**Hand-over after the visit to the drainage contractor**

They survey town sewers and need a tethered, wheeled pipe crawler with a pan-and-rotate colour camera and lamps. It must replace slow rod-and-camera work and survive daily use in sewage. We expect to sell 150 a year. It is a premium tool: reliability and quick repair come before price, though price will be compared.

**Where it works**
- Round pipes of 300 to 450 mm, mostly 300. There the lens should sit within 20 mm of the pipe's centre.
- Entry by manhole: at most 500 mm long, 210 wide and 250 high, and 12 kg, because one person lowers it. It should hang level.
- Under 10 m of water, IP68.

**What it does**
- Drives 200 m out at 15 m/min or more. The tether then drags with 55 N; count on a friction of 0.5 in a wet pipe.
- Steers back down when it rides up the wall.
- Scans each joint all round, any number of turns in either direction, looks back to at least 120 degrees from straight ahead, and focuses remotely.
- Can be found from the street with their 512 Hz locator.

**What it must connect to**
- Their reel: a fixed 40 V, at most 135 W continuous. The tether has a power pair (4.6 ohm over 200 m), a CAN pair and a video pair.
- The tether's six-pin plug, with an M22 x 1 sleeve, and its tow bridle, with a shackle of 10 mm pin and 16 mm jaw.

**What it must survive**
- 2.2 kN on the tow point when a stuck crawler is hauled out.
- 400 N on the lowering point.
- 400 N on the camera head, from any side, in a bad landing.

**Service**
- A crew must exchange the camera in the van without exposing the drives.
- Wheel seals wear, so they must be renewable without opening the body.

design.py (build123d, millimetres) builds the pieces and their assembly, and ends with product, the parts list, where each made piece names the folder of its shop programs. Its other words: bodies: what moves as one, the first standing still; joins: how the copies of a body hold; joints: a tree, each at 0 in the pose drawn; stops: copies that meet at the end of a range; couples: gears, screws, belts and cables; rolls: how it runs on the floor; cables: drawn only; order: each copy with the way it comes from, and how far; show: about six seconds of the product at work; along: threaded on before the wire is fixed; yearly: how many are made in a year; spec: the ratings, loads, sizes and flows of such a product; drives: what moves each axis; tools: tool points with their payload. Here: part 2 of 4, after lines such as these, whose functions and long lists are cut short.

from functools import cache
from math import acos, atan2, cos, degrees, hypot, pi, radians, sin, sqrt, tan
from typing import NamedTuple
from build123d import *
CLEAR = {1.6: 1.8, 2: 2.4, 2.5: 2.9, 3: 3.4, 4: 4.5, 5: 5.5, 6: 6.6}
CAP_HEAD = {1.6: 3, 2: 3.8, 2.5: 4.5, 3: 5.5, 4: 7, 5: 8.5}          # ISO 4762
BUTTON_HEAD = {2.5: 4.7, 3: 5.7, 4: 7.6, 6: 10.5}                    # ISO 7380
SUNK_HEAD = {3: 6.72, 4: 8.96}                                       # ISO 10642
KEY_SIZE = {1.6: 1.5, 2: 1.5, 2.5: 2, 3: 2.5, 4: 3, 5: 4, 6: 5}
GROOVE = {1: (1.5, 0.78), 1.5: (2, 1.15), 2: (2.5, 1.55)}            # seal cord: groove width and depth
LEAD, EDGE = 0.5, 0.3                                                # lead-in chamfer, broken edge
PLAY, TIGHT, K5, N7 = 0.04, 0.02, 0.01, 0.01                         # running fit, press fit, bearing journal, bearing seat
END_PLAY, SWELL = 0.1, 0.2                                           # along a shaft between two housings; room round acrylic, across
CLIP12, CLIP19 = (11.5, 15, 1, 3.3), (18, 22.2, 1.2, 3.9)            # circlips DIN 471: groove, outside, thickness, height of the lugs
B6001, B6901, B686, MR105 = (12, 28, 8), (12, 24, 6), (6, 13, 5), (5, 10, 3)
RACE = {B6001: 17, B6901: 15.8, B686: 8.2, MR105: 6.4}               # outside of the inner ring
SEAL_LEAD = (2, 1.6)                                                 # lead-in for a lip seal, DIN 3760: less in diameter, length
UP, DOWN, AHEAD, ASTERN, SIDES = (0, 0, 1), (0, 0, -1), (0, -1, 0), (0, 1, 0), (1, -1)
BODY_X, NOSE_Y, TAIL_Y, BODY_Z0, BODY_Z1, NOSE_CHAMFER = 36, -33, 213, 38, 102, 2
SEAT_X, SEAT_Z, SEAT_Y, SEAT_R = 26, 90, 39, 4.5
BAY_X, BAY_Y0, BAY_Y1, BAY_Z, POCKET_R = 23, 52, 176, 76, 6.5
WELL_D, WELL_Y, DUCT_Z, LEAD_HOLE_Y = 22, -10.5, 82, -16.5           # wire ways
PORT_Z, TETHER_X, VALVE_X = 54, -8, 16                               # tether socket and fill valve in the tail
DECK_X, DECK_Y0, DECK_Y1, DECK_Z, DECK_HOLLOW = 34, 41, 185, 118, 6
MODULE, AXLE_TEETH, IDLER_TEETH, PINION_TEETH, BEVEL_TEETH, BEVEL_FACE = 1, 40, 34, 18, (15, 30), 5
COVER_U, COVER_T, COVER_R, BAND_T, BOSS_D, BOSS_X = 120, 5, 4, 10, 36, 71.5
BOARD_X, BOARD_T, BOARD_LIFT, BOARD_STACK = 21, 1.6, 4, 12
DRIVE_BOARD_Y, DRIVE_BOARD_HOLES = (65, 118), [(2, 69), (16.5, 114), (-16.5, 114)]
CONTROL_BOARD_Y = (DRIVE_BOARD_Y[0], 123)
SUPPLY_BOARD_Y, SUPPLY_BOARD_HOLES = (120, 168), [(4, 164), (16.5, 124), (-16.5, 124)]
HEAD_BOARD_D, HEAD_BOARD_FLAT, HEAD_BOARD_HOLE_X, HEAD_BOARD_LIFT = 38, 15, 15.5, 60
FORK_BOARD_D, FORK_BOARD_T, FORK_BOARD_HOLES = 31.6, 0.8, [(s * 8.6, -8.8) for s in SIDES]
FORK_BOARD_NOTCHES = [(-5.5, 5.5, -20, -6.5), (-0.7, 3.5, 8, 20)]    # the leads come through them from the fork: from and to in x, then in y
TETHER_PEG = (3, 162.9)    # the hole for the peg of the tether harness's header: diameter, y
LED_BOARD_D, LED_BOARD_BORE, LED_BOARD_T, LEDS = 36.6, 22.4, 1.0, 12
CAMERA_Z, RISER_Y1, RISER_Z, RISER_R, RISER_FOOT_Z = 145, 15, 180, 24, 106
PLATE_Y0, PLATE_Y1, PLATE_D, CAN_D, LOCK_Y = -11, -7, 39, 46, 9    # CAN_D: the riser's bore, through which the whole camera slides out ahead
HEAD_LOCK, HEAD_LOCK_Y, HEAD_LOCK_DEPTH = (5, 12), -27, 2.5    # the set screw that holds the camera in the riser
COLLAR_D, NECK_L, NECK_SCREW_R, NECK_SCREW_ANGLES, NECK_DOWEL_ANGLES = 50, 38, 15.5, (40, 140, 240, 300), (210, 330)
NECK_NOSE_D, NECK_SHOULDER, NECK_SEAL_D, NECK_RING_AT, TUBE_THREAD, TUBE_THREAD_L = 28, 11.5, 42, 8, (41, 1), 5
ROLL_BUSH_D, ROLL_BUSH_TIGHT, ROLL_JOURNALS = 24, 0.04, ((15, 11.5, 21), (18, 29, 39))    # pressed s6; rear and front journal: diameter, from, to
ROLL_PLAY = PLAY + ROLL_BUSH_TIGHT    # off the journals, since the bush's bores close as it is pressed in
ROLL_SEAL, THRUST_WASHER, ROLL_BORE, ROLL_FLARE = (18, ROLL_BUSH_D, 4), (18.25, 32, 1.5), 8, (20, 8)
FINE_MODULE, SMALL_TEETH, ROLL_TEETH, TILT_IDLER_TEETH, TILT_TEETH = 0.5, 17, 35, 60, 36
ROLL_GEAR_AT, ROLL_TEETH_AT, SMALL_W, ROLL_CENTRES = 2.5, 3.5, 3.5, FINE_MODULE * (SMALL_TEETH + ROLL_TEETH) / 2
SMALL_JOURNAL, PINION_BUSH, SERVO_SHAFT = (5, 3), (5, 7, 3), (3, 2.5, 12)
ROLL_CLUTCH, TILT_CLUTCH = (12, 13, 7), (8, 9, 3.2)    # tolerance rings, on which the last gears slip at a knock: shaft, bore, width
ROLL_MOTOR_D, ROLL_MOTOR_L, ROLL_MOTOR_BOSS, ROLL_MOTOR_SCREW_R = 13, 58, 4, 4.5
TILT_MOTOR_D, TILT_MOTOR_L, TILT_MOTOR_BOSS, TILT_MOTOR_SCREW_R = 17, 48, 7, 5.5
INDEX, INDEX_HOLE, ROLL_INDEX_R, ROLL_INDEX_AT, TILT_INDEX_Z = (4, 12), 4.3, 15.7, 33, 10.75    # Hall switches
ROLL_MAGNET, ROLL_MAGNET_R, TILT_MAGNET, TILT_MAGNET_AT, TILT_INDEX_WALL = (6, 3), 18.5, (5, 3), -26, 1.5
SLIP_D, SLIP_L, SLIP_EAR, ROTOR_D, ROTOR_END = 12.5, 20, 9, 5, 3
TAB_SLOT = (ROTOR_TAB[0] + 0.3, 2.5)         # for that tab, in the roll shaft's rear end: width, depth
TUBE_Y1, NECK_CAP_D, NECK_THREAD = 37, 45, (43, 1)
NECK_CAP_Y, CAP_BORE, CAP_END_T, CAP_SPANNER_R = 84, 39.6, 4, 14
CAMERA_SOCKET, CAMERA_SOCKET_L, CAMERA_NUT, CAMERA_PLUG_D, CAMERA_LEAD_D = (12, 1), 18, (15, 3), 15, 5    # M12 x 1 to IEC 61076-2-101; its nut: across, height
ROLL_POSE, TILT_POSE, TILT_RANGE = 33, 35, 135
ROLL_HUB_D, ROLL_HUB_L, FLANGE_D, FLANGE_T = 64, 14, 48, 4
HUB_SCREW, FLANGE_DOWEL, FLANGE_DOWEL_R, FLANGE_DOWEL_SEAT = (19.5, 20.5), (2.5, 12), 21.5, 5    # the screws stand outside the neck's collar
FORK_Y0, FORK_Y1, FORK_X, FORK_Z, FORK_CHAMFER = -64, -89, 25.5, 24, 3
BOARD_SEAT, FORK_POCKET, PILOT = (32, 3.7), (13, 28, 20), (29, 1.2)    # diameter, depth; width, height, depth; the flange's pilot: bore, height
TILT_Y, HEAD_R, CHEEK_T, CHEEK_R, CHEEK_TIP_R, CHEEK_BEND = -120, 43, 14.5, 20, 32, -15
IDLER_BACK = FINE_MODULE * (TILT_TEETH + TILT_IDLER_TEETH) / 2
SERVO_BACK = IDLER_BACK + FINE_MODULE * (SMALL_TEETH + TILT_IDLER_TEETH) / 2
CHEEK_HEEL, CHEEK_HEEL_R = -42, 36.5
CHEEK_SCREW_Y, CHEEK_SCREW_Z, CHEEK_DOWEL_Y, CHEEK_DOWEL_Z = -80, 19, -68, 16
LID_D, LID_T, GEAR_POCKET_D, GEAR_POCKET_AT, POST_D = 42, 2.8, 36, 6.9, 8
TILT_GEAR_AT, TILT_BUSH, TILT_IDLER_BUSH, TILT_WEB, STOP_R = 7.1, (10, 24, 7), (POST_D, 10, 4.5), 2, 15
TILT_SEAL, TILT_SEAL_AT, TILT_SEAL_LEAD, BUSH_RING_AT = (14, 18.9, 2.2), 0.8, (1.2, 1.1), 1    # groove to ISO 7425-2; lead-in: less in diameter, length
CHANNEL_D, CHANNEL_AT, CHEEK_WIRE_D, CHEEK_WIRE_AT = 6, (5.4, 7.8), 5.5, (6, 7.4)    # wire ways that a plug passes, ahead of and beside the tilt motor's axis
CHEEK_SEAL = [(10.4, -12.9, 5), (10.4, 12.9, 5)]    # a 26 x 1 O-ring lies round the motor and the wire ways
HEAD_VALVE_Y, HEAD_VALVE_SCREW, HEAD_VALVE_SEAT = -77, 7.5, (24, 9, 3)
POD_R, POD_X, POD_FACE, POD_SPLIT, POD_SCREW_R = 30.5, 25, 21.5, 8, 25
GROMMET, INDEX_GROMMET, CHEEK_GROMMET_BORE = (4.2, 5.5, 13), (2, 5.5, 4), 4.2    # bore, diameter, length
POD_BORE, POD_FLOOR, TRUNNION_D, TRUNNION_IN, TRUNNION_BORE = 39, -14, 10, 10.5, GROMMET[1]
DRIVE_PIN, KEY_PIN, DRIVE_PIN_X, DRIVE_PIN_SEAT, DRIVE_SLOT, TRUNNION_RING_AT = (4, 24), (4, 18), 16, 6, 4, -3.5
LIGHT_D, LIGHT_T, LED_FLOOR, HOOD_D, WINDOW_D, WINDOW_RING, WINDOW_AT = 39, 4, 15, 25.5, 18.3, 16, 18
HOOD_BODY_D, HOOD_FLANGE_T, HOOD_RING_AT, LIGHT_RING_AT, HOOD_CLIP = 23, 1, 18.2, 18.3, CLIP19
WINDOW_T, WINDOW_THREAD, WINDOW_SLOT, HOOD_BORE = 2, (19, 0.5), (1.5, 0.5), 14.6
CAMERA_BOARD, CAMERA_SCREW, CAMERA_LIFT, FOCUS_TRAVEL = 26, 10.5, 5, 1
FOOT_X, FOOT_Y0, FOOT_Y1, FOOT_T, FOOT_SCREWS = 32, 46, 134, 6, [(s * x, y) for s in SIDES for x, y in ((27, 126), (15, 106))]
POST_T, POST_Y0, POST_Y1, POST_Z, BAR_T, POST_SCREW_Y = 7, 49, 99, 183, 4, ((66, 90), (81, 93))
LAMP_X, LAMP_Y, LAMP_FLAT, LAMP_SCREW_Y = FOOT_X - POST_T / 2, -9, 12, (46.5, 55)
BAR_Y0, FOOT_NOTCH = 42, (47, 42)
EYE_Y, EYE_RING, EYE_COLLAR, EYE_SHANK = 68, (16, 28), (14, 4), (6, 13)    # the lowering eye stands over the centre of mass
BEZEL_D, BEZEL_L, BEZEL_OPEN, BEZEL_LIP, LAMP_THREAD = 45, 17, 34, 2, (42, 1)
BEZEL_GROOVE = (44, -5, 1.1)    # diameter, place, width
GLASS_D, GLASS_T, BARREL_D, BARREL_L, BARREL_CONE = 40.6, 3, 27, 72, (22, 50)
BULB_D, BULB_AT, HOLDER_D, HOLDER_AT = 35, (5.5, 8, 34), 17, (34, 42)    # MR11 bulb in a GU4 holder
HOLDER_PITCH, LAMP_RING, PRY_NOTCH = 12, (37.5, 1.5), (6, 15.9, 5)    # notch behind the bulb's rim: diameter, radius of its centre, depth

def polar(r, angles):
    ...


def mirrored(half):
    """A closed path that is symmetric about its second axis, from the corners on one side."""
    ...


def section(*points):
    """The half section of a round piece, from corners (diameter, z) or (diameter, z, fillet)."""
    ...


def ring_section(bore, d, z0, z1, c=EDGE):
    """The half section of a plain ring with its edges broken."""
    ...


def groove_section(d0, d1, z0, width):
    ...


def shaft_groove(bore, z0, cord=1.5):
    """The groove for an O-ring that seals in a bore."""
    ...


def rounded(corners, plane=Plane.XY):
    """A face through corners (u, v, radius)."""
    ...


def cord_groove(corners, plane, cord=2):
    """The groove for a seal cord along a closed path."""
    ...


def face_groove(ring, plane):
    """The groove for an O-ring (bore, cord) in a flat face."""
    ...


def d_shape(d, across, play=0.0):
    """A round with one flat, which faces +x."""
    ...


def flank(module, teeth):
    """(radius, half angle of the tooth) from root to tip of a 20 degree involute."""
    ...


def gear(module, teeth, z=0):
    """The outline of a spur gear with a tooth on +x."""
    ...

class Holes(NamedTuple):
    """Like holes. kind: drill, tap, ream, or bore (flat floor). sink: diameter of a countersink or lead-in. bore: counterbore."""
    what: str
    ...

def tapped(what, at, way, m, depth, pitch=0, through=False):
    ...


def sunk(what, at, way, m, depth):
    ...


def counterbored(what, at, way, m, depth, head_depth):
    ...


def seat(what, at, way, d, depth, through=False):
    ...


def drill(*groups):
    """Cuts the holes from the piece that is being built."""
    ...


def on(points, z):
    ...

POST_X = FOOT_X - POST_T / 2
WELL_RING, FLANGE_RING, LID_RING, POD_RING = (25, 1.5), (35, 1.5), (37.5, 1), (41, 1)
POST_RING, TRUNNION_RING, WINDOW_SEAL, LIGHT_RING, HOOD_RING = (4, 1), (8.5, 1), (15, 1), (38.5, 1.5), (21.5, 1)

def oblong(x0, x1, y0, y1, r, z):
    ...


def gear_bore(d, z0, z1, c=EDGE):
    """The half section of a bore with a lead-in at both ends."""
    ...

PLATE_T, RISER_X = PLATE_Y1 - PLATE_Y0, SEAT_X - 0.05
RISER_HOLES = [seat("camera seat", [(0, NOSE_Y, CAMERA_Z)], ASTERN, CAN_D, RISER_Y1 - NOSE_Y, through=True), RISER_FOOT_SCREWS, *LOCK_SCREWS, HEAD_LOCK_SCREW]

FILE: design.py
@cache
def make_riser():
    with BuildPart() as part:
        face = rounded([(-RISER_X, SEAT_Z, 0), (RISER_X, SEAT_Z, 0), (RISER_X, RISER_Z, RISER_R), (-RISER_X, RISER_Z, RISER_R)], Plane.XZ.offset(-NOSE_Y))
        extrude(face, RISER_Y1 - NOSE_Y, dir=ASTERN)
        foot = [(-RISER_X, RISER_Y1, 0), (RISER_X, RISER_Y1, 0), (RISER_X, SEAT_Y - 0.2, SEAT_R + 0.5), (-RISER_X, SEAT_Y - 0.2, SEAT_R + 0.5)]
        extrude(rounded(foot, Plane.XY.offset(SEAT_Z)), RISER_FOOT_Z - SEAT_Z)
        extrude(face_groove(WELL_RING, Plane((0, WELL_Y, SEAT_Z))), GROOVE[1.5][1], mode=Mode.SUBTRACT)
        drill(*RISER_HOLES)
    return part.part


# The camera is one sealed unit from the pod to the socket in its cap, with one gas space, one fill valve and a pressure sensor.
# With its plug off and three lock screws backed out it slides out of the riser, and the hull stays shut.
NECK_SPIGOT, FLANGE_AT = PLATE_Y0 - NOSE_Y, PLATE_Y0 - FORK_Y0
(REAR_D, BUSH_AT, REAR_END), (FRONT_D, FRONT_AT, ROLL_SEAL_AT) = ROLL_JOURNALS
NOSE_END = FLANGE_AT - FLANGE_T - END_PLAY - THRUST_WASHER[2]
ROLL_ROOM, PINION_ROOM_D, NECK_BORE, NECK_WAIST, ROLL_HUB_BOSS = ROLL_TEETH_AT + SMALL_W + 0.2, FINE_MODULE * (SMALL_TEETH + 2) + 1, 21, 17, 16.2
NECK_SCREW_AT, NECK_DOWEL_AT, NECK_DOWEL, NECK_DOWEL_SEAT = polar(NECK_SCREW_R, NECK_SCREW_ANGLES), polar(NECK_SCREW_R, NECK_DOWEL_ANGLES), (2.5, 8), 5
HEAD_LOCK_HOLE = Holes("hole for the lock screw", [(0, CAN_D / 2, PLATE_Y0 - HEAD_LOCK_Y)], (0, -1, 0), HEAD_LOCK[0] + 0.1, HEAD_LOCK_DEPTH, "bore")
NECK_HOLES = [
    tapped("neck screws", on(NECK_SCREW_AT, 0), UP, 3, 7),
    seat("dowels", on(NECK_DOWEL_AT, 0), UP, NECK_DOWEL[0] - TIGHT, NECK_DOWEL_SEAT),
    Holes("index seat", [(0, -ROLL_INDEX_R, 0)], UP, INDEX_HOLE, ROLL_INDEX_AT),
    Holes("pinion room", [(0, ROLL_CENTRES, 0)], UP, PINION_ROOM_D, ROLL_ROOM, "bore"),
    Holes("pinion bush", [(0, ROLL_CENTRES, ROLL_ROOM)], UP, PINION_BUSH[1], PINION_BUSH[2], "bore"),
    HEAD_LOCK_HOLE,
]


def make_neck():
    """Its nose reaches into the roll hub. It holds two seals back to back, and its end takes a knock from ahead by the thrust washer."""
    thread, seal, spigot, bore, relief = TUBE_THREAD[0], NECK_SEAL_D - PLAY, CAN_D - PLAY, ROLL_BUSH_D, TUBE_THREAD_L + 1.5
    with BuildPart() as part:
        revolve(section((NECK_BORE, 0), (thread - 1.4, 0), (thread, 0.7), (thread, TUBE_THREAD_L), (thread - 1.4, TUBE_THREAD_L), (thread - 1.4, relief), (seal, relief),
                        (seal, NECK_SHOULDER), (spigot - 2 * EDGE, NECK_SHOULDER), (spigot, NECK_SHOULDER + EDGE), (spigot, NECK_SPIGOT),
                        (COLLAR_D - 2 * LEAD, NECK_SPIGOT), (COLLAR_D, NECK_SPIGOT + LEAD), (COLLAR_D, NECK_L - 2), (COLLAR_D - 4, NECK_L), (NECK_NOSE_D, NECK_L, LEAD),
                        (NECK_NOSE_D, NOSE_END - 0.2), (NECK_NOSE_D - 0.4, NOSE_END), (bore + 2 * EDGE, NOSE_END), (bore, NOSE_END - LEAD), (bore, BUSH_AT),
                        (NECK_WAIST, BUSH_AT), (NECK_WAIST, ROLL_ROOM), (NECK_BORE, ROLL_ROOM)), Axis.Z)
        revolve(shaft_groove(NECK_SEAL_D, NECK_RING_AT), Axis.Z, mode=Mode.SUBTRACT)
        drill(*NECK_HOLES)
    return part.part


NECK_SCREWS = Holes("neck screws", on(NECK_SCREW_AT, -PLATE_T), UP, CLEAR[3], PLATE_T, through=True)
ROLL_MOTOR_SCREWS = counterbored("roll motor screws", [(s * ROLL_MOTOR_SCREW_R, ROLL_CENTRES, 0) for s in SIDES], DOWN, 1.6, PLATE_T, 2)
SLIP_SCREWS = tapped("slip ring screws", [(s * SLIP_EAR, 0, -PLATE_T) for s in SIDES], UP, 2, PLATE_T, through=True)
HEAD_BOARD_POSTS = tapped("head board spacers", [(s * HEAD_BOARD_HOLE_X, 0, -PLATE_T) for s in SIDES], UP, 2.5, PLATE_T, through=True)
NECK_PLATE_HOLES = [
    Holes("roll motor pilot", [(0, ROLL_CENTRES, 0)], DOWN, ROLL_MOTOR_BOSS + 0.03, PLATE_T, "ream", True),
    Holes("dowel holes", on(NECK_DOWEL_AT, 0), DOWN, NECK_DOWEL[0] + 0.03, PLATE_T, "ream", True, sink=NECK_DOWEL[0] + 2 * EDGE),
    Holes("index lead hole", [(0, -ROLL_INDEX_R, 0)], DOWN, INDEX_GROMMET[1], PLATE_T, through=True),
    Holes("gas way", on(polar(NECK_BORE / 2 - 1.5, [315]), 0), DOWN, 2, PLATE_T, through=True),
    ROLL_MOTOR_SCREWS, NECK_SCREWS, SLIP_SCREWS, HEAD_BOARD_POSTS,
]


def make_neck_plate():
    """Carries the roll motor, the slip ring and the head board. z = 0 is the neck's back."""
    with BuildPart() as part:
        revolve(ring_section(SLIP_D + 0.1, PLATE_D, -PLATE_T, 0, 0.2), Axis.Z)
        drill(*NECK_PLATE_HOLES)
    return part.part


def make_roll_bush():
    """Both journals of the roll shaft run in it, with a store of grease between. 400 N on the pod presses them with 12 MPa, and dents nothing."""
    d = ROLL_BUSH_D + ROLL_BUSH_TIGHT
    with BuildPart() as part:
        revolve(section((REAR_D, BUSH_AT), (d - 2 * LEAD, BUSH_AT), (d, BUSH_AT + LEAD), (d, ROLL_SEAL_AT - EDGE), (d - 2 * EDGE, ROLL_SEAL_AT), (FRONT_D + 2 * EDGE, ROLL_SEAL_AT),
                        (FRONT_D, ROLL_SEAL_AT - EDGE), (FRONT_D, REAR_END), (REAR_D + 2 * EDGE, REAR_END), (REAR_D, REAR_END - EDGE)), Axis.Z)
    return part.part


ROLL_END, ROLL_STEP, ROLL_LAND_END, FLANGE_FLOOR = ROLL_GEAR_AT - 2, BUSH_AT - END_PLAY, FLANGE_AT - FLANGE_T - 1, FLANGE_AT - 0.5
ROLL_FITS = [(REAR_D - ROLL_PLAY, ROLL_STEP + EDGE, FRONT_AT - SEAL_LEAD[1]), (FRONT_D - ROLL_PLAY, FRONT_AT, ROLL_LAND_END)]    # the front journal runs on as the seals' land
HUB_SCREW_AT, FLANGE_DOWEL_AT = [(s * HUB_SCREW[0], t * HUB_SCREW[1]) for s in SIDES for t in SIDES], polar(FLANGE_DOWEL_R, [300])
ROLL_SHAFT_HOLES = [Holes("dowel hole", on(FLANGE_DOWEL_AT, FLANGE_AT), DOWN, FLANGE_DOWEL[0] + 0.1, FLANGE_T, through=True)]


def make_roll_shaft():
    """It slides out of bush and seals once its circlip and gear are off. The bore is open to the gas, and flares where the leads turn to the fork board.

    The slot in its rear end turns the slip ring's rotor, and stops short of the tolerance ring.
    """
    (rear, rear_at, rear_end), (front, _, _), gear_seat = *ROLL_FITS, ROLL_CLUTCH[0]
    pilot, end, back = BOARD_SEAT[0] - PLAY, FLANGE_AT + PILOT[1], FLANGE_AT - FLANGE_T
    half, floor = TAB_SLOT[0] / 2, ROLL_END + TAB_SLOT[1]
    with BuildPart() as part:
        revolve(section((ROLL_BORE, ROLL_END), (gear_seat - 2 * EDGE, ROLL_END), (gear_seat, ROLL_END + EDGE), (gear_seat, ROLL_STEP), (rear - 2 * EDGE, ROLL_STEP), (rear, rear_at),
                        (rear, rear_end), (front - SEAL_LEAD[0], rear_end), (front, FRONT_AT), (front, ROLL_LAND_END), (front + 0.2, ROLL_LAND_END + 0.1), (front + 0.2, back, EDGE),
                        (FLANGE_D - 2 * EDGE, back), (FLANGE_D, back + EDGE), (FLANGE_D, FLANGE_AT), (pilot, FLANGE_AT), (pilot, end - EDGE), (pilot - 2 * EDGE, end),
                        (PILOT[0], end), (PILOT[0], FLANGE_FLOOR), (ROLL_FLARE[0], FLANGE_FLOOR), (ROLL_BORE, FLANGE_FLOOR - ROLL_FLARE[1])), Axis.Z)
        revolve(groove_section(CLIP12[0], gear_seat + 1, ROLL_GEAR_AT - 1.1, 1.1), Axis.Z, mode=Mode.SUBTRACT)
        slot = rounded(mirrored([(half + EDGE, ROLL_END, 0), (half, ROLL_END + EDGE, 0), (half, floor, 0)]), Plane.YZ)
        extrude(slot, gear_seat, dir=(1, 0, 0), mode=Mode.SUBTRACT)
        drill(*ROLL_SHAFT_HOLES)
    return part.part


ROLL_GEAR_L, ROLL_GEAR_HUB = ROLL_STEP - ROLL_GEAR_AT, ROLL_TEETH_AT - ROLL_GEAR_AT


def make_roll_gear():
    """The short hub behind its teeth keeps the circlip's lugs off the pinion; the long one bears on the bush against the gas."""
    with BuildPart() as part:
        extrude(gear(FINE_MODULE, ROLL_TEETH, ROLL_GEAR_HUB), SMALL_W)
        Cylinder(ROLL_HUB_BOSS / 2, ROLL_GEAR_L, align=(Align.CENTER, Align.CENTER, Align.MIN))
        revolve(gear_bore(ROLL_CLUTCH[1], 0, ROLL_GEAR_L), Axis.Z, mode=Mode.SUBTRACT)
    return part.part


SMALL_L, SMALL_JOURNAL_D = SMALL_W + SMALL_JOURNAL[1], SMALL_JOURNAL[0] + K5 / 2    # k5 is half as much on so small a journal
ROLL_PINION_JOURNAL_D = PINION_BUSH[0] - PLAY


def small_pinion(d):
    """Its journal runs in a bearing right beside the teeth, which takes the tooth force off the gearhead. It stops on the end of the motor shaft's flat."""
    with BuildPart() as part:
        extrude(gear(FINE_MODULE, SMALL_TEETH), SMALL_W)
        revolve(section((0, 0), (d, 0), (d, SMALL_L - EDGE), (d - 2 * EDGE, SMALL_L), (0, SMALL_L)), Axis.Z)
        extrude(d_shape(*SERVO_SHAFT[:2], PLAY), SMALL_L, mode=Mode.SUBTRACT)
    return part.part


def make_head_pinion():
    """Drives the tilt; a ball bearing is pressed on its journal."""
    return small_pinion(SMALL_JOURNAL_D)


def make_roll_pinion():
    """Its journal turns in a sintered bush, whose bore is H7 once it is pressed in."""
    return small_pinion(ROLL_PINION_JOURNAL_D)


ROLL_HUB_SCREWS = counterbored("hub screws", on(HUB_SCREW_AT, 0), UP, 3, ROLL_HUB_L, 5)
ROLL_HUB_HOLES = [ROLL_HUB_SCREWS, Holes("magnet seat", [(0, -ROLL_MAGNET_R, 0)], UP, ROLL_MAGNET[0] + 0.1, ROLL_MAGNET[1], "bore"),
                  Holes("dowel hole", on(FLANGE_DOWEL_AT, 0), UP, FLANGE_DOWEL[0] + 0.1, ROLL_HUB_L - FLANGE_T, through=True)]


def make_roll_hub():
    """Clamps the shaft's flange on the fork. With its four screws out the fork comes off, and the neck stays whole."""
    bore, room, pocket, floor = NECK_NOSE_D + 1, THRUST_WASHER[1] + 1, FLANGE_D + 0.1, ROLL_HUB_L - FLANGE_T
    step = floor - THRUST_WASHER[2] - 1
    with BuildPart() as part:
        revolve(section((bore, 0), (ROLL_HUB_D - 6, 0), (ROLL_HUB_D, 3), (ROLL_HUB_D, ROLL_HUB_L - 1.1), (ROLL_HUB_D - 2, ROLL_HUB_L - 0.1),
                        (pocket + 2 * EDGE, ROLL_HUB_L - 0.1), (pocket, ROLL_HUB_L - 0.1 - EDGE), (pocket, floor), (room, floor), (room, step), (bore, step)), Axis.Z)
        drill(*ROLL_HUB_HOLES)
    return part.part


CAP_SEAL_D, CAP_RING_Y, NECK_THREAD_Y = 43.7, 33.5, (23, 32.5)
TUBE_D, TUBE_BORE, TUBE_Y0, TUBE_THREAD_Y = CAN_D - 0.1, TUBE_THREAD[0] - TUBE_THREAD[1], PLATE_Y0 - NECK_SHOULDER, (PLATE_Y0 - TUBE_THREAD_L - 1, PLATE_Y0 + 1)
TUBE_SPANNER_HOLE = Holes("hole for a hook spanner", [(TUBE_D / 2, 0, 0)], (-1, 0, 0), 4, 1.5, "bore")
CAP_SPANNER_HOLES = Holes("holes for a face spanner", [(s * CAP_SPANNER_R, 0, NECK_CAP_Y) for s in SIDES], DOWN, 3, 2.5, "bore")


def make_neck_tube():
    """Screws on the neck and takes the cap. z is the product's y."""
    front, thread, core = TUBE_THREAD[0], NECK_THREAD[0], NECK_THREAD[0] - NECK_THREAD[1]
    with BuildPart() as part:
        revolve(section((NECK_SEAL_D + 2 * LEAD, TUBE_Y0), (TUBE_D - 2 * EDGE, TUBE_Y0), (TUBE_D, TUBE_Y0 + EDGE), (TUBE_D, TUBE_Y1 - EDGE), (TUBE_D - 2 * EDGE, TUBE_Y1),
                        (CAP_SEAL_D + 2 * EDGE, TUBE_Y1), (CAP_SEAL_D, TUBE_Y1 - LEAD), (CAP_SEAL_D, NECK_THREAD_Y[1]), (thread, NECK_THREAD_Y[1]), (thread, NECK_THREAD_Y[0] - 1),
                        (core, NECK_THREAD_Y[0] - 1), (core, NECK_THREAD_Y[0] - 4), (TUBE_BORE, NECK_THREAD_Y[0] - 4), (TUBE_BORE, TUBE_THREAD_Y[1]), (front, TUBE_THREAD_Y[1]),
                        (front, TUBE_THREAD_Y[0]), (NECK_SEAL_D, TUBE_THREAD_Y[0]), (NECK_SEAL_D, TUBE_Y0 + 1)), Axis.Z)
        revolve(groove_section(CAN_D - 2, CAN_D, LOCK_Y - 1.6, 3.2), Axis.Z, mode=Mode.SUBTRACT)    # for the lock screws
        drill(TUBE_SPANNER_HOLE)
    return part.part

def make_neck_cap():
    """The camera's socket is held still while the cap is turned, and its nut is tightened last."""
    thread, seal, y0, collar, floor, hole = NECK_THREAD[0], CAP_SEAL_D - 0.1, NECK_THREAD_Y[0], TUBE_D - 0.1, NECK_CAP_Y - CAP_END_T, CAMERA_SOCKET[0] + 0.2
    with BuildPart() as part:
        revolve(section((CAP_BORE, y0), (thread - 1.4, y0), (thread, y0 + 0.7), (thread, NECK_THREAD_Y[1] - 1.4), (thread - 1.4, NECK_THREAD_Y[1] - 1.4),
                        (thread - 1.4, NECK_THREAD_Y[1] + 0.1), (seal, NECK_THREAD_Y[1] + 0.1), (seal, TUBE_Y1), (collar, TUBE_Y1), (collar, TUBE_Y1 + 4),
                        (NECK_CAP_D, TUBE_Y1 + 6), (NECK_CAP_D, NECK_CAP_Y - 3), (NECK_CAP_D - 6, NECK_CAP_Y), (hole, NECK_CAP_Y), (hole, floor), (CAP_BORE, floor)), Axis.Z)
        revolve(shaft_groove(CAP_SEAL_D, CAP_RING_Y), Axis.Z, mode=Mode.SUBTRACT)
        drill(CAP_SPANNER_HOLES)
    return part.part


# ================================================================ camera fork
SERVO_Y = TILT_Y + SERVO_BACK
TILT_MOTOR_SCREWS = Holes("tilt motor screws", [(-FORK_X, SERVO_Y + t * TILT_MOTOR_SCREW_R, 0) for t in SIDES], (1, 0, 0), CLEAR[2], TILT_WEB, through=True)
VALVE_FLOOR = FORK_Z - HEAD_VALVE_SEAT[2]
HEAD_VALVE_SCREWS = tapped("valve screws", [(s * HEAD_VALVE_SCREW, HEAD_VALVE_Y, VALVE_FLOOR) for s in SIDES], DOWN, 2.5, 5.5)
FORK_BOARD_Y = FORK_Y0 - BOARD_SEAT[1]
FORK_BOARD_SCREWS = tapped("board screws", [(x, FORK_BOARD_Y, z) for x, z in FORK_BOARD_HOLES], AHEAD, 2, 4.8)
FORK_HOLES = [
    seat("board seat", [(0, FORK_Y0, 0)], AHEAD, *BOARD_SEAT),
    FORK_BOARD_SCREWS,
    tapped("hub screws", [(x, FORK_Y0, z) for x, z in HUB_SCREW_AT], AHEAD, 3, 8),
    seat("flange dowel", [(x, FORK_Y0, z) for x, z in FLANGE_DOWEL_AT], AHEAD, FLANGE_DOWEL[0] - TIGHT, FLANGE_DOWEL_SEAT),
    seat("tilt motor seat", [(FORK_X, SERVO_Y, 0)], (-1, 0, 0), TILT_MOTOR_D + 0.1, 2 * FORK_X - TILT_WEB),
    Holes("wire channel", [(FORK_X, SERVO_Y - CHANNEL_AT[0], -CHANNEL_AT[1])], (-1, 0, 0), CHANNEL_D, FORK_X - 4),
    Holes("index seat", [(0, FORK_Y0 - FORK_POCKET[2], TILT_INDEX_Z)], AHEAD, INDEX_HOLE, FORK_Y0 - FORK_POCKET[2] - FORK_Y1 - TILT_INDEX_WALL, "bore"),
    Holes("tilt motor pilot", [(-FORK_X, SERVO_Y, 0)], (1, 0, 0), TILT_MOTOR_BOSS + 0.03, TILT_WEB, "ream", True),
    TILT_MOTOR_SCREWS,
    Holes("gas way", [(0, HEAD_VALVE_Y, VALVE_FLOOR)], DOWN, 2, VALVE_FLOOR - FORK_POCKET[1] / 2 + 0.5, through=True),
    HEAD_VALVE_SCREWS,
    *[holes for s in SIDES for holes in (
        tapped("cheek screws", [(s * FORK_X, CHEEK_SCREW_Y, t * CHEEK_SCREW_Z) for t in SIDES], (-s, 0, 0), 3, 7),
        seat("cheek dowels", [(s * FORK_X, CHEEK_DOWEL_Y, t * CHEEK_DOWEL_Z) for t in SIDES], (-s, 0, 0), 3 - TIGHT, 6))],
]


def cheek_groove(s):
    return cord_groove(mirrored(CHEEK_SEAL), Plane((s * FORK_X, SERVO_Y, 0), x_dir=AHEAD, z_dir=(s, 0, 0)), 1)


def wiring_pocket():
    """The leads pass in it over and under the tilt motor."""
    with BuildSketch(Plane.XZ.offset(-FORK_Y0)) as sketch:
        SlotOverall(FORK_POCKET[1], FORK_POCKET[0], rotation=90)
    return sketch.sketch


def make_fork_base():
    with BuildPart() as part:
        extrude(oblong(-FORK_X, FORK_X, FORK_Y1, FORK_Y0, 0, -FORK_Z), 2 * FORK_Z)
        chamfer(part.edges().filter_by(Axis.X).group_by(Axis.Y)[0], FORK_CHAMFER)
        with BuildSketch(Plane((0, HEAD_VALVE_Y, FORK_Z))):
            SlotOverall(*HEAD_VALVE_SEAT[:2])
        extrude(amount=-HEAD_VALVE_SEAT[2], mode=Mode.SUBTRACT)
        extrude(wiring_pocket(), FORK_POCKET[2], dir=AHEAD, mode=Mode.SUBTRACT)
        extrude(face_groove(FLANGE_RING, Plane((0, FORK_Y0, 0), z_dir=AHEAD)), GROOVE[1.5][1], mode=Mode.SUBTRACT)
        for s in SIDES:
            extrude(cheek_groove(s), GROOVE[1][1], dir=(-s, 0, 0), mode=Mode.SUBTRACT)
        drill(*FORK_HOLES)
    return part.part


CHEEK_BACK, LID_AT, BLIND_AT = TILT_Y - FORK_Y0, CHEEK_T - LID_T, TILT_GEAR_AT + SMALL_W + 0.2
BUSH_END, CHEEK_WIRE = TILT_BUSH[2], (CHEEK_WIRE_AT[0] - SERVO_BACK, CHEEK_WIRE_AT[1])
STOP_PIN, STOP_SEAT, STOP_GROOVE, LID_SEAT_D = 2.5, 3.5, (3, 2.5), LID_D + 0.2
CHEEK_SCREWS = counterbored("cheek screws", [(TILT_Y - CHEEK_SCREW_Y, t * CHEEK_SCREW_Z, CHEEK_T) for t in SIDES], DOWN, 3, CHEEK_T, CHEEK_T - 6)
CHEEK_HOLES = [
    Holes("tilt gear room", [(0, 0, 0)], UP, FINE_MODULE * (TILT_TEETH + 2) + 0.6, BLIND_AT, "bore"),
    seat("bush seat", [(0, 0, 0)], UP, TILT_BUSH[1], BUSH_END),
    Holes("pinion bearing seat", [(-SERVO_BACK, 0, 0)], UP, MR105[1] + TIGHT, BLIND_AT, "bore"),
    Holes("room for the motor's screw heads", [(-SERVO_BACK, 0, 0)], UP, 2 * TILT_MOTOR_SCREW_R + CAP_HEAD[2] + 0.5, 2.3, "bore"),
    Holes("wire hole", [(*CHEEK_WIRE, 0)], UP, CHEEK_WIRE_D, GEAR_POCKET_AT, through=True, sink=CHEEK_WIRE_D + 2 * EDGE),
    Holes("dowel holes", [(TILT_Y - CHEEK_DOWEL_Y, t * CHEEK_DOWEL_Z, 0) for t in SIDES], UP, 3.03, 4.5, "ream", sink=3.6),
    tapped("lid screw", [(-IDLER_BACK, 0, LID_AT)], DOWN, 3, 6.5),
    Holes("seat of the lid screw's ring", [(-IDLER_BACK, 0, LID_AT)], DOWN, POST_RING[0] + 2 * POST_RING[1], GROOVE[1][1], "bore"),
    CHEEK_SCREWS,
]


def head_radius(x):
    """The head's envelope about the roll axis: a cylinder that rounds off toward heel and tip."""
    start, end, r = (CHEEK_BEND, CHEEK_R, CHEEK_TIP_R) if x > CHEEK_BEND else (CHEEK_HEEL, CHEEK_BACK, CHEEK_HEEL_R)
    arc = ((end - start) ** 2 + (HEAD_R - r) ** 2) / (2 * (HEAD_R - r))
    return HEAD_R if CHEEK_HEEL <= x <= CHEEK_BEND else HEAD_R - arc + sqrt(arc ** 2 - (x - start) ** 2)


def cheek_outline():
    with BuildSketch() as sketch:
        Circle(CHEEK_R)
        extra = TILT_Y - FORK_Y1 - FORK_CHAMFER
        Polygon((CHEEK_BACK, -FORK_Z), (extra, -FORK_Z), (0, -CHEEK_R / 2), (0, CHEEK_R / 2), (extra, FORK_Z), (CHEEK_BACK, FORK_Z), align=None)
        reach, line = hypot(extra, FORK_Z), atan2(FORK_Z, extra)
        touch = polar(CHEEK_R, [degrees(line - acos(CHEEK_R / reach))])[0]
        Polygon((extra, -FORK_Z), (touch[0], -touch[1]), touch, (extra, FORK_Z), align=None)
    return sketch.sketch


@cache
def make_cheek():
    """z points outward from the face, away from the pod, x ahead from the tilt axis. Its outside is part of the head's round envelope."""
    with BuildPart() as part:
        extrude(cheek_outline(), CHEEK_T)
        with BuildSketch(Plane.XZ):
            with BuildLine():
                back, heel, bend, tip = ((x, head_radius(x) - FORK_X) for x in (CHEEK_BACK - 1, CHEEK_HEEL, CHEEK_BEND, CHEEK_R + 2))
                Polyline(tip, (tip[0], -FORK_X), (back[0], -FORK_X), back)
                TangentArc(heel, back, tangent=(-1, 0))
                Line(heel, bend)
                TangentArc(bend, tip, tangent=(1, 0))
            make_face()
        revolve(axis=Axis((0, 0, -FORK_X), (1, 0, 0)), mode=Mode.INTERSECT)
        with BuildSketch(Plane((-IDLER_BACK, 0, LID_AT))):
            Circle(LID_SEAT_D / 2)
        extrude(amount=LID_T, mode=Mode.SUBTRACT)
        with BuildSketch(Plane((-IDLER_BACK, 0, GEAR_POCKET_AT))):
            Circle(GEAR_POCKET_D / 2)
            Circle((POST_D - PLAY) / 2, mode=Mode.SUBTRACT)
        extrude(amount=LID_AT - GEAR_POCKET_AT, mode=Mode.SUBTRACT)
        with BuildSketch():
            with BuildLine(mode=Mode.PRIVATE):
                track = CenterArc((0, 0), STOP_R, 180 - TILT_RANGE, 2 * TILT_RANGE)
            SlotArc(track, STOP_GROOVE[0])
        extrude(amount=STOP_GROOVE[1], mode=Mode.SUBTRACT)
        drill(*CHEEK_HOLES)
    return part.part


LID_SCREW = sunk("lid screw", [(0, 0, LID_T)], DOWN, 3, LID_T)


def make_cheek_lid():
    with BuildPart() as part:
        revolve(section((0, 0), (LID_D, 0), (LID_D, LID_T - LEAD), (LID_D - 2 * LEAD, LID_T), (0, LID_T)), Axis.Z)
        extrude(face_groove(LID_RING, Plane.XY), GROOVE[1][1], mode=Mode.SUBTRACT)
        drill(LID_SCREW)
    return part.part


TILT_IDLER_L = LID_AT - TILT_GEAR_AT - 0.3


def make_tilt_idler():
    with BuildPart() as part:
        extrude(gear(FINE_MODULE, TILT_IDLER_TEETH), SMALL_W)
        Cylinder(TILT_IDLER_BUSH[1] / 2 + 2, TILT_IDLER_L, align=(Align.CENTER, Align.CENTER, Align.MIN))
        revolve(gear_bore(TILT_IDLER_BUSH[1], 0, TILT_IDLER_L), Axis.Z, mode=Mode.SUBTRACT)
    return part.part


def make_tilt_gear():
    with BuildPart() as part:
        extrude(gear(FINE_MODULE, TILT_TEETH), SMALL_W)
        revolve(gear_bore(TILT_CLUTCH[1], 0, SMALL_W), Axis.Z, mode=Mode.SUBTRACT)
    return part.part


TRUNNION_SHOULDER, TRUNNION_TIP, TRUNNION_LAND_END = POD_X - FORK_X + END_PLAY, POD_X - FORK_X - TRUNNION_IN, TILT_SEAL_AT + TILT_SEAL[2] + 0.6
THRUST_AT, TRUNNION_JOURNAL, TRUNNION_END = TRUNNION_LAND_END + TILT_SEAL_LEAD[1], TILT_BUSH[0] - PLAY, TILT_GEAR_AT + SMALL_W
TRUNNION_SPIGOT, BUSH_MOUTH = TRUNNION_D - PLAY, TILT_SEAL[0] + 0.3
# (diameter, from, to) of the rounds that both trunnions have ground: the spigot on each side of its O-ring, the seal land and the journal
TRUNNION_FITS = [(TRUNNION_SPIGOT, TRUNNION_TIP + EDGE, TRUNNION_RING_AT), (TRUNNION_SPIGOT, TRUNNION_RING_AT + GROOVE[1][0], TRUNNION_SHOULDER - LEAD),
                 (TILT_SEAL[0], TRUNNION_SHOULDER, TRUNNION_LAND_END), (TRUNNION_JOURNAL, THRUST_AT, TILT_GEAR_AT - 0.2)]


def make_tilt_bush():
    """A plain bearing, which a knock on the pod doesn't dent. A closed groove in it holds a seal that works both ways. z = 0 is the cheek's face."""
    bore, d, face = TILT_BUSH[0], TILT_BUSH[1] + TIGHT, THRUST_AT + END_PLAY
    with BuildPart() as part:
        revolve(section((BUSH_MOUTH, 0), (d, 0), (d, BUSH_END - EDGE), (d - 2 * EDGE, BUSH_END), (bore, BUSH_END), (bore, face + 0.2), (bore + 0.4, face), (BUSH_MOUTH, face)), Axis.Z)
        revolve(groove_section(TILT_SEAL[0], TILT_SEAL[1], TILT_SEAL_AT, TILT_SEAL[2]), Axis.Z, mode=Mode.SUBTRACT)
        revolve(shaft_groove(TILT_BUSH[1], BUSH_RING_AT, 1), Axis.Z, mode=Mode.SUBTRACT)
    return part.part


def trunnion(bore, *end):
    """The spigot plugs into the pod on an O-ring, and the slot in it straddles a pin there, so that both turn as one. z = 0 is the cheek's face."""
    spigot, land = TRUNNION_SPIGOT, TILT_SEAL[0]
    with BuildPart() as part:
        revolve(section((bore, TRUNNION_TIP), (spigot - 2 * EDGE, TRUNNION_TIP), (spigot, TRUNNION_TIP + EDGE), (spigot, TRUNNION_SHOULDER, LEAD), (land, TRUNNION_SHOULDER),
                        (land, TRUNNION_LAND_END), (land - TILT_SEAL_LEAD[0], THRUST_AT), (TRUNNION_JOURNAL, THRUST_AT), (TRUNNION_JOURNAL, TILT_GEAR_AT - 0.2),
                        (TRUNNION_JOURNAL - 0.4, TILT_GEAR_AT), *end), Axis.Z)
        with Locations((0, 0, TRUNNION_TIP)):
            Box(TRUNNION_D, DRIVE_PIN[0] + PLAY, DRIVE_SLOT, align=(Align.CENTER, Align.CENTER, Align.MIN), mode=Mode.SUBTRACT)
        revolve(shaft_groove(TRUNNION_D, TRUNNION_RING_AT, 1), Axis.Z, mode=Mode.SUBTRACT)
    return part.part


def make_drive_trunnion():
    d = TILT_CLUTCH[0]
    return trunnion(0, (d, TILT_GEAR_AT), (d, TRUNNION_END - EDGE), (d - 2 * EDGE, TRUNNION_END), (0, TRUNNION_END))


def make_wire_trunnion():
    """Its pin is the shorter one, and ends under the lead."""
    return trunnion(TRUNNION_BORE, (TRUNNION_BORE + 2 * LEAD, TILT_GEAR_AT), (TRUNNION_BORE, TILT_GEAR_AT - LEAD))


# ================================================================ camera pod: z along the lens, x along the tilt axis
POD_SCREW_AT = polar(POD_SCREW_R, range(45, 360, 90))
CAMERA_SCREWS = tapped("camera screws", [(s * CAMERA_SCREW, t * CAMERA_SCREW, POD_FLOOR) for s in SIDES for t in SIDES], DOWN, 2, 4.2)
POD_SHELL_HOLES = [
    tapped("face screws", on(POD_SCREW_AT, POD_SPLIT), DOWN, 3, 7),
    CAMERA_SCREWS,
    Holes("trunnion seats", [(-POD_X, 0, 0)], (1, 0, 0), TRUNNION_D, 2 * POD_X, "ream", True, sink=TRUNNION_D + 2 * LEAD),
    Holes("far lead-in", [(POD_X, 0, 0)], (-1, 0, 0), TRUNNION_D, 1, "bore", sink=TRUNNION_D + 2 * LEAD),
    Holes("magnet seat", [(0, TILT_INDEX_Z, POD_FLOOR)], DOWN, TILT_MAGNET[0] + 0.1, POD_FLOOR - TILT_MAGNET_AT, "bore"),
    seat("stop pin", [(-POD_X, 0, -STOP_R)], (1, 0, 0), STOP_PIN - TIGHT, STOP_SEAT),
    Holes("trunnion pins", [(s * DRIVE_PIN_X, 0, POD_FLOOR) for s in SIDES], DOWN, DRIVE_PIN[0] - TIGHT, DRIVE_PIN_SEAT, "ream"),
]


def pod_slice(z0, z1):
    with BuildSketch(Plane.XZ) as sketch:
        Circle(POD_R)
        with Locations((0, z0)):
            Rectangle(2 * POD_R, z1 - z0, align=(Align.MIN, Align.MIN), mode=Mode.INTERSECT)
    return sketch.sketch


@cache
def make_pod_shell():
    with BuildPart() as part:
        revolve(pod_slice(-POD_R - 1, POD_SPLIT), Axis.Z)
        Box(2 * POD_X, 3 * POD_R, 3 * POD_R, mode=Mode.INTERSECT)
        drill(seat("camera room", [(0, 0, POD_SPLIT)], DOWN, POD_BORE, POD_SPLIT - POD_FLOOR), *POD_SHELL_HOLES)
        extrude(face_groove(POD_RING, Plane.XY.offset(POD_SPLIT)), -GROOVE[1][1], mode=Mode.SUBTRACT)
    return part.part


HOOD_SPIGOT, LIGHT_AT, LED_LEAD_R = 19, POD_FACE - LIGHT_T, 15
POD_NOTCH_AT = POD_SPLIT + 2
POD_SCREWS = Holes("face screws", on(POD_SCREW_AT, POD_NOTCH_AT), DOWN, CLEAR[3], POD_NOTCH_AT - POD_SPLIT, through=True)
POD_FACE_HOLES = [POD_SCREWS, Holes("light lead hole", [(0, -LED_LEAD_R, LED_FLOOR)], DOWN, 4.5, 2, through=True)]


def pod_notches():
    """The screw heads sit in notches that run out through the ball."""
    with BuildSketch(Plane.XY.offset(POD_NOTCH_AT)) as sketch:
        with PolarLocations(POD_SCREW_R + 2.5, 4, start_angle=45):
            SlotCenterToCenter(5, CAP_HEAD[3] + 0.5)
    return sketch.sketch


@cache
def make_pod_face():
    pilot, start, room = POD_BORE - PLAY, POD_SPLIT - 2, POD_BORE - 3
    with BuildPart() as part:
        revolve(pod_slice(POD_SPLIT, POD_FACE), Axis.Z)
        revolve(section((0, start), (pilot - 2 * EDGE, start), (pilot, start + EDGE), (pilot, POD_SPLIT), (0, POD_SPLIT)), Axis.Z)
        Box(2 * POD_X, 3 * POD_R, 3 * POD_R, mode=Mode.INTERSECT)
        revolve(section((0, start), (room, start), (room, LED_FLOOR - 2), (HOOD_SPIGOT, LED_FLOOR - 2), (HOOD_SPIGOT, LED_FLOOR), (LED_BOARD_D + 0.4, LED_FLOOR),
                        (LED_BOARD_D + 0.4, LIGHT_AT), (LIGHT_D + SWELL, LIGHT_AT), (LIGHT_D + SWELL, POD_FACE - EDGE), (LIGHT_D + SWELL + 2 * EDGE, POD_FACE), (0, POD_FACE)),
                Axis.Z, mode=Mode.SUBTRACT)
        revolve(groove_section(LIGHT_D, LIGHT_D + 2 * GROOVE[1.5][1], LIGHT_RING_AT, GROOVE[1.5][0]), Axis.Z, mode=Mode.SUBTRACT)
        extrude(pod_notches(), POD_FACE, mode=Mode.SUBTRACT)
        drill(*POD_FACE_HOLES)
    return part.part


WINDOW_TOP = WINDOW_AT + WINDOW_T
HOOD_THREAD = (POD_FACE, WINDOW_TOP - 0.8)


HOOD_CLIP_AT = LED_FLOOR - 2 - 1.3


def make_lens_hood():
    """Keeps the ring light out of the lens, and holds the light cover in by its flange and a circlip. The window rests on a ledge in it, over its O-ring."""
    spigot, start, floor, waist, flange = HOOD_SPIGOT - PLAY, HOOD_CLIP_AT - 1.5, WINDOW_AT - GROOVE[1][1], LED_BOARD_BORE - 0.4, POD_FACE - HOOD_FLANGE_T
    thread, core, recess = WINDOW_THREAD[0], WINDOW_THREAD[0] - WINDOW_THREAD[1], WINDOW_SEAL[0] + 2 * WINDOW_SEAL[1] + 0.2
    with BuildPart() as part:
        revolve(section((HOOD_BORE, start), (spigot - 2 * EDGE, start), (spigot, start + EDGE), (spigot, LED_FLOOR), (waist, LED_FLOOR), (waist, LIGHT_AT - 1), (HOOD_BODY_D, LIGHT_AT),
                        (HOOD_BODY_D, flange), (HOOD_D, flange), (HOOD_D, POD_FACE), (thread, POD_FACE), (thread, HOOD_THREAD[1]), (core, HOOD_THREAD[1]), (core, WINDOW_AT),
                        (recess, WINDOW_AT), (recess, floor), (HOOD_BORE, floor)), Axis.Z)
        revolve(shaft_groove(HOOD_BODY_D + SWELL, HOOD_RING_AT, 1), Axis.Z, mode=Mode.SUBTRACT)
        revolve(groove_section(HOOD_CLIP[0], HOOD_SPIGOT + 1, HOOD_CLIP_AT, 1.3), Axis.Z, mode=Mode.SUBTRACT)    # for a DIN 471 circlip
    return part.part


def make_window_ring():
    """Screws the window down; two slots take a face spanner."""
    with BuildPart() as part:
        revolve(ring_section(WINDOW_RING, WINDOW_THREAD[0], WINDOW_TOP, POD_FACE, 0.1), Axis.Z)
        with Locations((0, 0, POD_FACE)):
            Box(HOOD_D, *WINDOW_SLOT, align=(Align.CENTER, Align.CENTER, Align.MAX), mode=Mode.SUBTRACT)
    return part.part


def make_light_cover():
    """Seals on an O-ring at each rim. Water presses it on the face's ledge, and the gas against the hood's flange."""
    bore, recess, step = HOOD_BODY_D + SWELL, HOOD_D + SWELL, LIGHT_T - HOOD_FLANGE_T
    with BuildPart() as part:
        revolve(section((bore, 0), (LIGHT_D - 2 * LEAD, 0), (LIGHT_D, LEAD), (LIGHT_D, LIGHT_T), (recess, LIGHT_T), (recess, step), (bore + 2 * EDGE, step), (bore, step - EDGE)), Axis.Z)
    return part.part


# ================================================================ lamps
POST_H = POST_Z - DECK_Z - FOOT_T
LAMP_FOOT_SCREWS = Holes("foot screws", on(FOOT_SCREWS, FOOT_T), DOWN, CLEAR[4], FOOT_T, through=True)
POST_FOOT_SCREWS = sunk("post screws", [(s * POST_X, y, 0) for s in SIDES for y in POST_SCREW_Y[0]], UP, 3, FOOT_T)
POST_HOLES = [tapped("foot screws", [(0, y, 0) for y in POST_SCREW_Y[0]], UP, 3, 7), tapped("bar screws", [(0, y, POST_H) for y in POST_SCREW_Y[1]], DOWN, 3, 7)]
BAR_SCREWS = sunk("post screws", [(s * POST_X, y, BAR_T) for s in SIDES for y in POST_SCREW_Y[1]], DOWN, 3, BAR_T)
LAMP_SCREWS = sunk("lamp screws", [(s * POST_X, y, 0) for s in SIDES for y in LAMP_SCREW_Y], UP, 3, BAR_T)
EYE_HOLE = Holes("lowering eye", [(0, EYE_Y, BAR_T)], DOWN, CLEAR[EYE_SHANK[0]], BAR_T, through=True)


def make_lamp_foot():
    with BuildPart() as part:
        extrude(oblong(-FOOT_X - 1, FOOT_X + 1, FOOT_Y0, FOOT_Y1, COVER_R, 0), FOOT_T)
        extrude(oblong(-FOOT_NOTCH[0] / 2, FOOT_NOTCH[0] / 2, FOOT_Y0 - 10, FOOT_Y0 + FOOT_NOTCH[1], POCKET_R, 0), FOOT_T, mode=Mode.SUBTRACT)    # clears the neck cap
        drill(LAMP_FOOT_SCREWS, POST_FOOT_SCREWS)
    return part.part


def make_lamp_post():
    with BuildPart() as part:
        extrude(oblong(-POST_T / 2, POST_T / 2, POST_Y0, POST_Y1, 0, 0), POST_H)
        drill(*POST_HOLES)
    return part.part


def make_lamp_bar():
    with BuildPart() as part:
        extrude(oblong(-FOOT_X - 1, FOOT_X + 1, BAR_Y0, POST_Y1, 1, 0), BAR_T)
        drill(BAR_SCREWS, LAMP_SCREWS, EYE_HOLE)
    return part.part


BARREL_FRONT, BARREL_THREAD, BARREL_WAY, BARREL_FLAT_AT = -BEZEL_LIP - GLASS_T, (-8, -16.5), 5, LAMP_Y - BAR_Y0 + 1
BARREL_LIP = BARREL_FRONT - 0.2    # the glass rides on its O-ring, clear of this lip
BARREL_HOLES = [tapped("lamp screws", [(0, -LAMP_FLAT, LAMP_Y - y) for y in LAMP_SCREW_Y], (0, 1, 0), 3, 5)]
HOLDER_THREADS = tapped("holder screws", [(s * HOLDER_PITCH / 2, 0, -HOLDER_AT[1]) for s in SIDES], DOWN, 2.5, 5.5)
PRY_NOTCHES = Holes("pry notches", [(s * PRY_NOTCH[1], 0, BARREL_LIP) for s in SIDES], DOWN, PRY_NOTCH[0], PRY_NOTCH[2], "bore")
GLAND_THREAD = tapped("gland", [(0, 0, -BARREL_L)], UP, 8, 7, pitch=1)


def make_lamp_barrel():
    """z = 0 is the front of the lamp; -y is down. The O-ring lies round a lip; two notches in the lip let a blade behind the bulb's rim."""
    thread, plain, ledge = LAMP_THREAD[0], LAMP_THREAD[0] - 1.4, BARREL_FRONT - GROOVE[1.5][1]
    with BuildPart() as part:
        revolve(section((BARREL_WAY, -BARREL_L), (BARREL_D - 8, -BARREL_L), (BARREL_D, 4 - BARREL_L), (BARREL_D, -BARREL_CONE[1]), (plain, -BARREL_CONE[0]),
                        (plain, BARREL_THREAD[1] - 0.7), (thread, BARREL_THREAD[1]), (thread, BARREL_THREAD[0] - 0.7), (plain, BARREL_THREAD[0]), (plain, ledge),
                        (LAMP_RING[0], ledge), (LAMP_RING[0], BARREL_LIP), (BULB_D + 0.3, BARREL_LIP), (BULB_D + 0.3, -BULB_AT[1]), (BULB_D - 2, -BULB_AT[1]), (BULB_D - 2, -19),
                        (HOLDER_D + 0.2, -30), (HOLDER_D + 0.2, -HOLDER_AT[1]), (BARREL_WAY, -HOLDER_AT[1])), Axis.Z)
        with Locations((0, -LAMP_FLAT, BARREL_FLAT_AT)):
            Box(BARREL_D, 5, BARREL_L, align=(Align.CENTER, Align.MAX, Align.MAX), mode=Mode.SUBTRACT)
        drill(GLAND_THREAD, HOLDER_THREADS, PRY_NOTCHES, *BARREL_HOLES)
    return part.part


def make_lamp_bezel():
    thread, core = LAMP_THREAD[0], LAMP_THREAD[0] - LAMP_THREAD[1]
    with BuildPart() as part:
        revolve(section((BEZEL_OPEN, -BEZEL_LIP), (BEZEL_OPEN, -1), (BEZEL_OPEN + 2, 0), (BEZEL_D - 3, 0), (BEZEL_D, -1.5), (BEZEL_D, LEAD - BEZEL_L), (BEZEL_D - 2 * LEAD, -BEZEL_L),
                        (thread, -BEZEL_L), (thread, BARREL_THREAD[0] + 1.5), (core, BARREL_THREAD[0] + 1.5), (core, -BEZEL_LIP)), Axis.Z)
        revolve(groove_section(BEZEL_GROOVE[0], BEZEL_D + 1, *BEZEL_GROOVE[1:]), Axis.Z, mode=Mode.SUBTRACT)
    return part.part


# ================================================================ boards
def body_board(span, holes):
    with BuildPart() as part:
        extrude(oblong(-BOARD_X, BOARD_X, *span, 2, 0), BOARD_T)
        with Locations(*on(holes, BOARD_T)):
            Hole(1.6)
    return part.part


def make_supply_board():
    with BuildPart() as part:
        add(body_board(SUPPLY_BOARD_Y, SUPPLY_BOARD_HOLES))
        with Locations((TETHER_X, TETHER_PEG[1], BOARD_T)):
            Hole(TETHER_PEG[0] / 2)
    return part.part


def make_motor_board():
    return body_board(DRIVE_BOARD_Y, DRIVE_BOARD_HOLES)


def make_control_board():
    return body_board(CONTROL_BOARD_Y, DRIVE_BOARD_HOLES)


def make_head_board():
    with BuildPart() as part:
        with BuildSketch():
            Circle(HEAD_BOARD_D / 2)
            Rectangle(HEAD_BOARD_D + 1, 2 * HEAD_BOARD_FLAT, mode=Mode.INTERSECT)
            with GridLocations(2 * HEAD_BOARD_HOLE_X, 0, 2, 1):
                Circle(1.35, mode=Mode.SUBTRACT)
        extrude(amount=BOARD_T)
    return part.part


def make_fork_board():
    with BuildPart() as part:
        with BuildSketch():
            Circle(FORK_BOARD_D / 2)
            for notch in FORK_BOARD_NOTCHES:
                add(oblong(*notch, 1, 0), mode=Mode.SUBTRACT)
            with Locations(*FORK_BOARD_HOLES):
                Circle(1.1, mode=Mode.SUBTRACT)
        extrude(amount=FORK_BOARD_T)
    return part.part


def make_led_board():
    with BuildPart() as part:
        with BuildSketch():
            Circle(LED_BOARD_D / 2)
            Circle(LED_BOARD_BORE / 2, mode=Mode.SUBTRACT)
        extrude(amount=LED_BOARD_T)
    return part.part


# ================================================================ bought parts
def turned(*points):
    with BuildPart() as part:
        revolve(section(*points), Axis.Z)
    return part.part


def ring(bore, d, length, c=0.2):
    with BuildPart() as part:
        revolve(ring_section(bore, d, 0, length, c), Axis.Z)
    return part.part


def screw(m, length, head, top, key):
    """head: its outline as (diameter, z), from the shank outward and up."""
    with BuildPart() as part:
        revolve(section((0, -length), (0.8 * m, -length), (m, 0.1 * m - length), *head, (0, top)), Axis.Z)
        with BuildSketch(Plane.XY.offset(top)):
            RegularPolygon(key / 2, 6, major_radius=False)
        extrude(amount=-0.4 * m, mode=Mode.SUBTRACT)
    return part.part


def cap_screw(m, length):
    return screw(m, length, [(m, 0), (CAP_HEAD[m], 0), (CAP_HEAD[m], 0.9 * m), (CAP_HEAD[m] - 0.2 * m, m)], m, KEY_SIZE[m])

def button_screw(m, length):
    d = BUTTON_HEAD[m]
    return screw(m, length, [(m, 0), (d, 0), (d, 0.1 * m), (0.82 * d, 0.36 * m), (0.52 * d, 0.55 * m)], 0.55 * m, round(0.64 * m * 2) / 2)


def sunk_screw(m, length):
    return screw(m, length, [(m, (m - SUNK_HEAD[m]) / 2), (SUNK_HEAD[m], 0)], 0, round(0.64 * m * 2) / 2)


def set_screw(m, length):
    return screw(m, length, [(m, 0)], 0, m / 2)


def o_ring(bore, cord):
    with BuildPart() as part:
        Torus((bore + cord) / 2, cord / 2)
    return part.part


def seal_cord(half, cord=2):
    path = rounded(mirrored(half)).face().outer_wire()
    with BuildPart() as part:
        with BuildSketch(Plane(path @ 0, z_dir=path % 0)):
            Circle(cord / 2)
        sweep(path=path)
    return part.part


def inner_ring(size):
    return ring(size[0], RACE[size], size[2], 0.25)


def outer_ring(size):
    return ring(RACE[size] + 0.1, size[1], size[2], 0.25)


def shaft_seal(bore, d, length):
    """A double-lip seal: both lips lie on the shaft."""
    return turned((bore, 0.4), (bore + 1.5, 0), (d - 0.6, 0), (d, 0.3), (d, length - 0.3), (d - 0.6, length), (bore + 1.5, length), (bore, length - 0.4),
                  (bore, length - 0.9), (bore + 1.2, length / 2), (bore, 0.9))


def make_tilt_seal(slipper=0.95, cord=1.78):
    """A PTFE ring on the shaft, and round it the O-ring that presses it there, as they are before fitting."""
    bore, width = TILT_SEAL[0], TILT_SEAL[2] - END_PLAY
    with BuildPart() as part:
        revolve(ring_section(bore, bore + 2 * slipper, -width / 2, width / 2, 0.1), Axis.Z)
        Torus(bore / 2 + slipper + cord / 2 - 0.02, cord / 2)
    return part.part


def circlip(bore, d, thickness, lug=0, gap=1.5):
    with BuildPart() as part:
        with BuildSketch():
            Circle(d / 2)
            if lug:
                eye = (bore + lug) / 2
                with Locations(*polar(eye, [180 + s * degrees((gap + lug) / 2 / eye) for s in SIDES])):
                    Circle(lug / 2 + 0.01)
                    Circle(lug / 4, mode=Mode.SUBTRACT)
            Circle(bore / 2, mode=Mode.SUBTRACT)
            Rectangle(d, gap, align=(Align.MAX, Align.CENTER), mode=Mode.SUBTRACT)
        extrude(amount=thickness)
    return part.part


def square_key(key, d):
    with BuildPart() as part:
        with Locations((d / 2 - key[2], 0, 0)):
            Box(key[0], key[0], key[1], align=(Align.MIN, Align.CENTER, Align.CENTER))
    return part.part


def hex_spacer(m, length, stud, thread):
    """Male below z = 0, female at the top."""
    with BuildPart() as part:
        with BuildSketch():
            RegularPolygon((m + 2) / 2, 6, major_radius=False)
        extrude(amount=length)
        Cylinder(m / 2, stud, align=(Align.CENTER, Align.CENTER, Align.MAX))
        with Locations((0, 0, length)):
            Hole(m / 2, thread)
    return part.part


def bevel_gear(teeth, mate, front, hub_d, hub_end, bore):
    """A straight bevel gear with its cone apex at the origin and a tooth on +x."""
    cone, reach = atan2(teeth, mate), MODULE * hypot(teeth, mate) / 2
    virtual, toe = teeth / cos(cone), 1 - BEVEL_FACE / reach

    def point(r, angle, k):
        rise = r * cos(angle) - MODULE * virtual / 2
        return k * (reach * sin(cone) + rise * cos(cone)), k * r * sin(angle), k * (reach * cos(cone) - rise * sin(cone))

    steps = [(r, h - 0.03 / r) for r, h in flank(MODULE, virtual)]
    steps = [(steps[0][0] - 0.5, steps[0][1]), *steps[1:]]
    outline = [*[(r, -h) for r, h in steps], *steps[::-1]]
    (r0, _, z0), (r1, _, z1) = (point(MODULE * (virtual / 2 - 1.25), 0, k) for k in (toe, 1))
    r2, _, z2 = point(MODULE * (virtual / 2 - 2), 0, 1)
    with BuildPart() as tooth:
        loft([Face(Wire.make_polygon([point(r, a, k) for r, a in outline])) for k in (toe + 0.005, 0.995)], ruled=True)
    with BuildPart() as part:
        revolve(section((0, front), (2 * r0 - 1, front), (2 * r0, z0), (2 * r1, z1), (2 * r2, z2), (hub_d, z2 + 0.1), (hub_d, hub_end), (0, hub_end)), Axis.Z)
        with PolarLocations(0, teeth):
            add(tooth.part)
        extrude(bore, hub_end, mode=Mode.SUBTRACT)
    return part.part
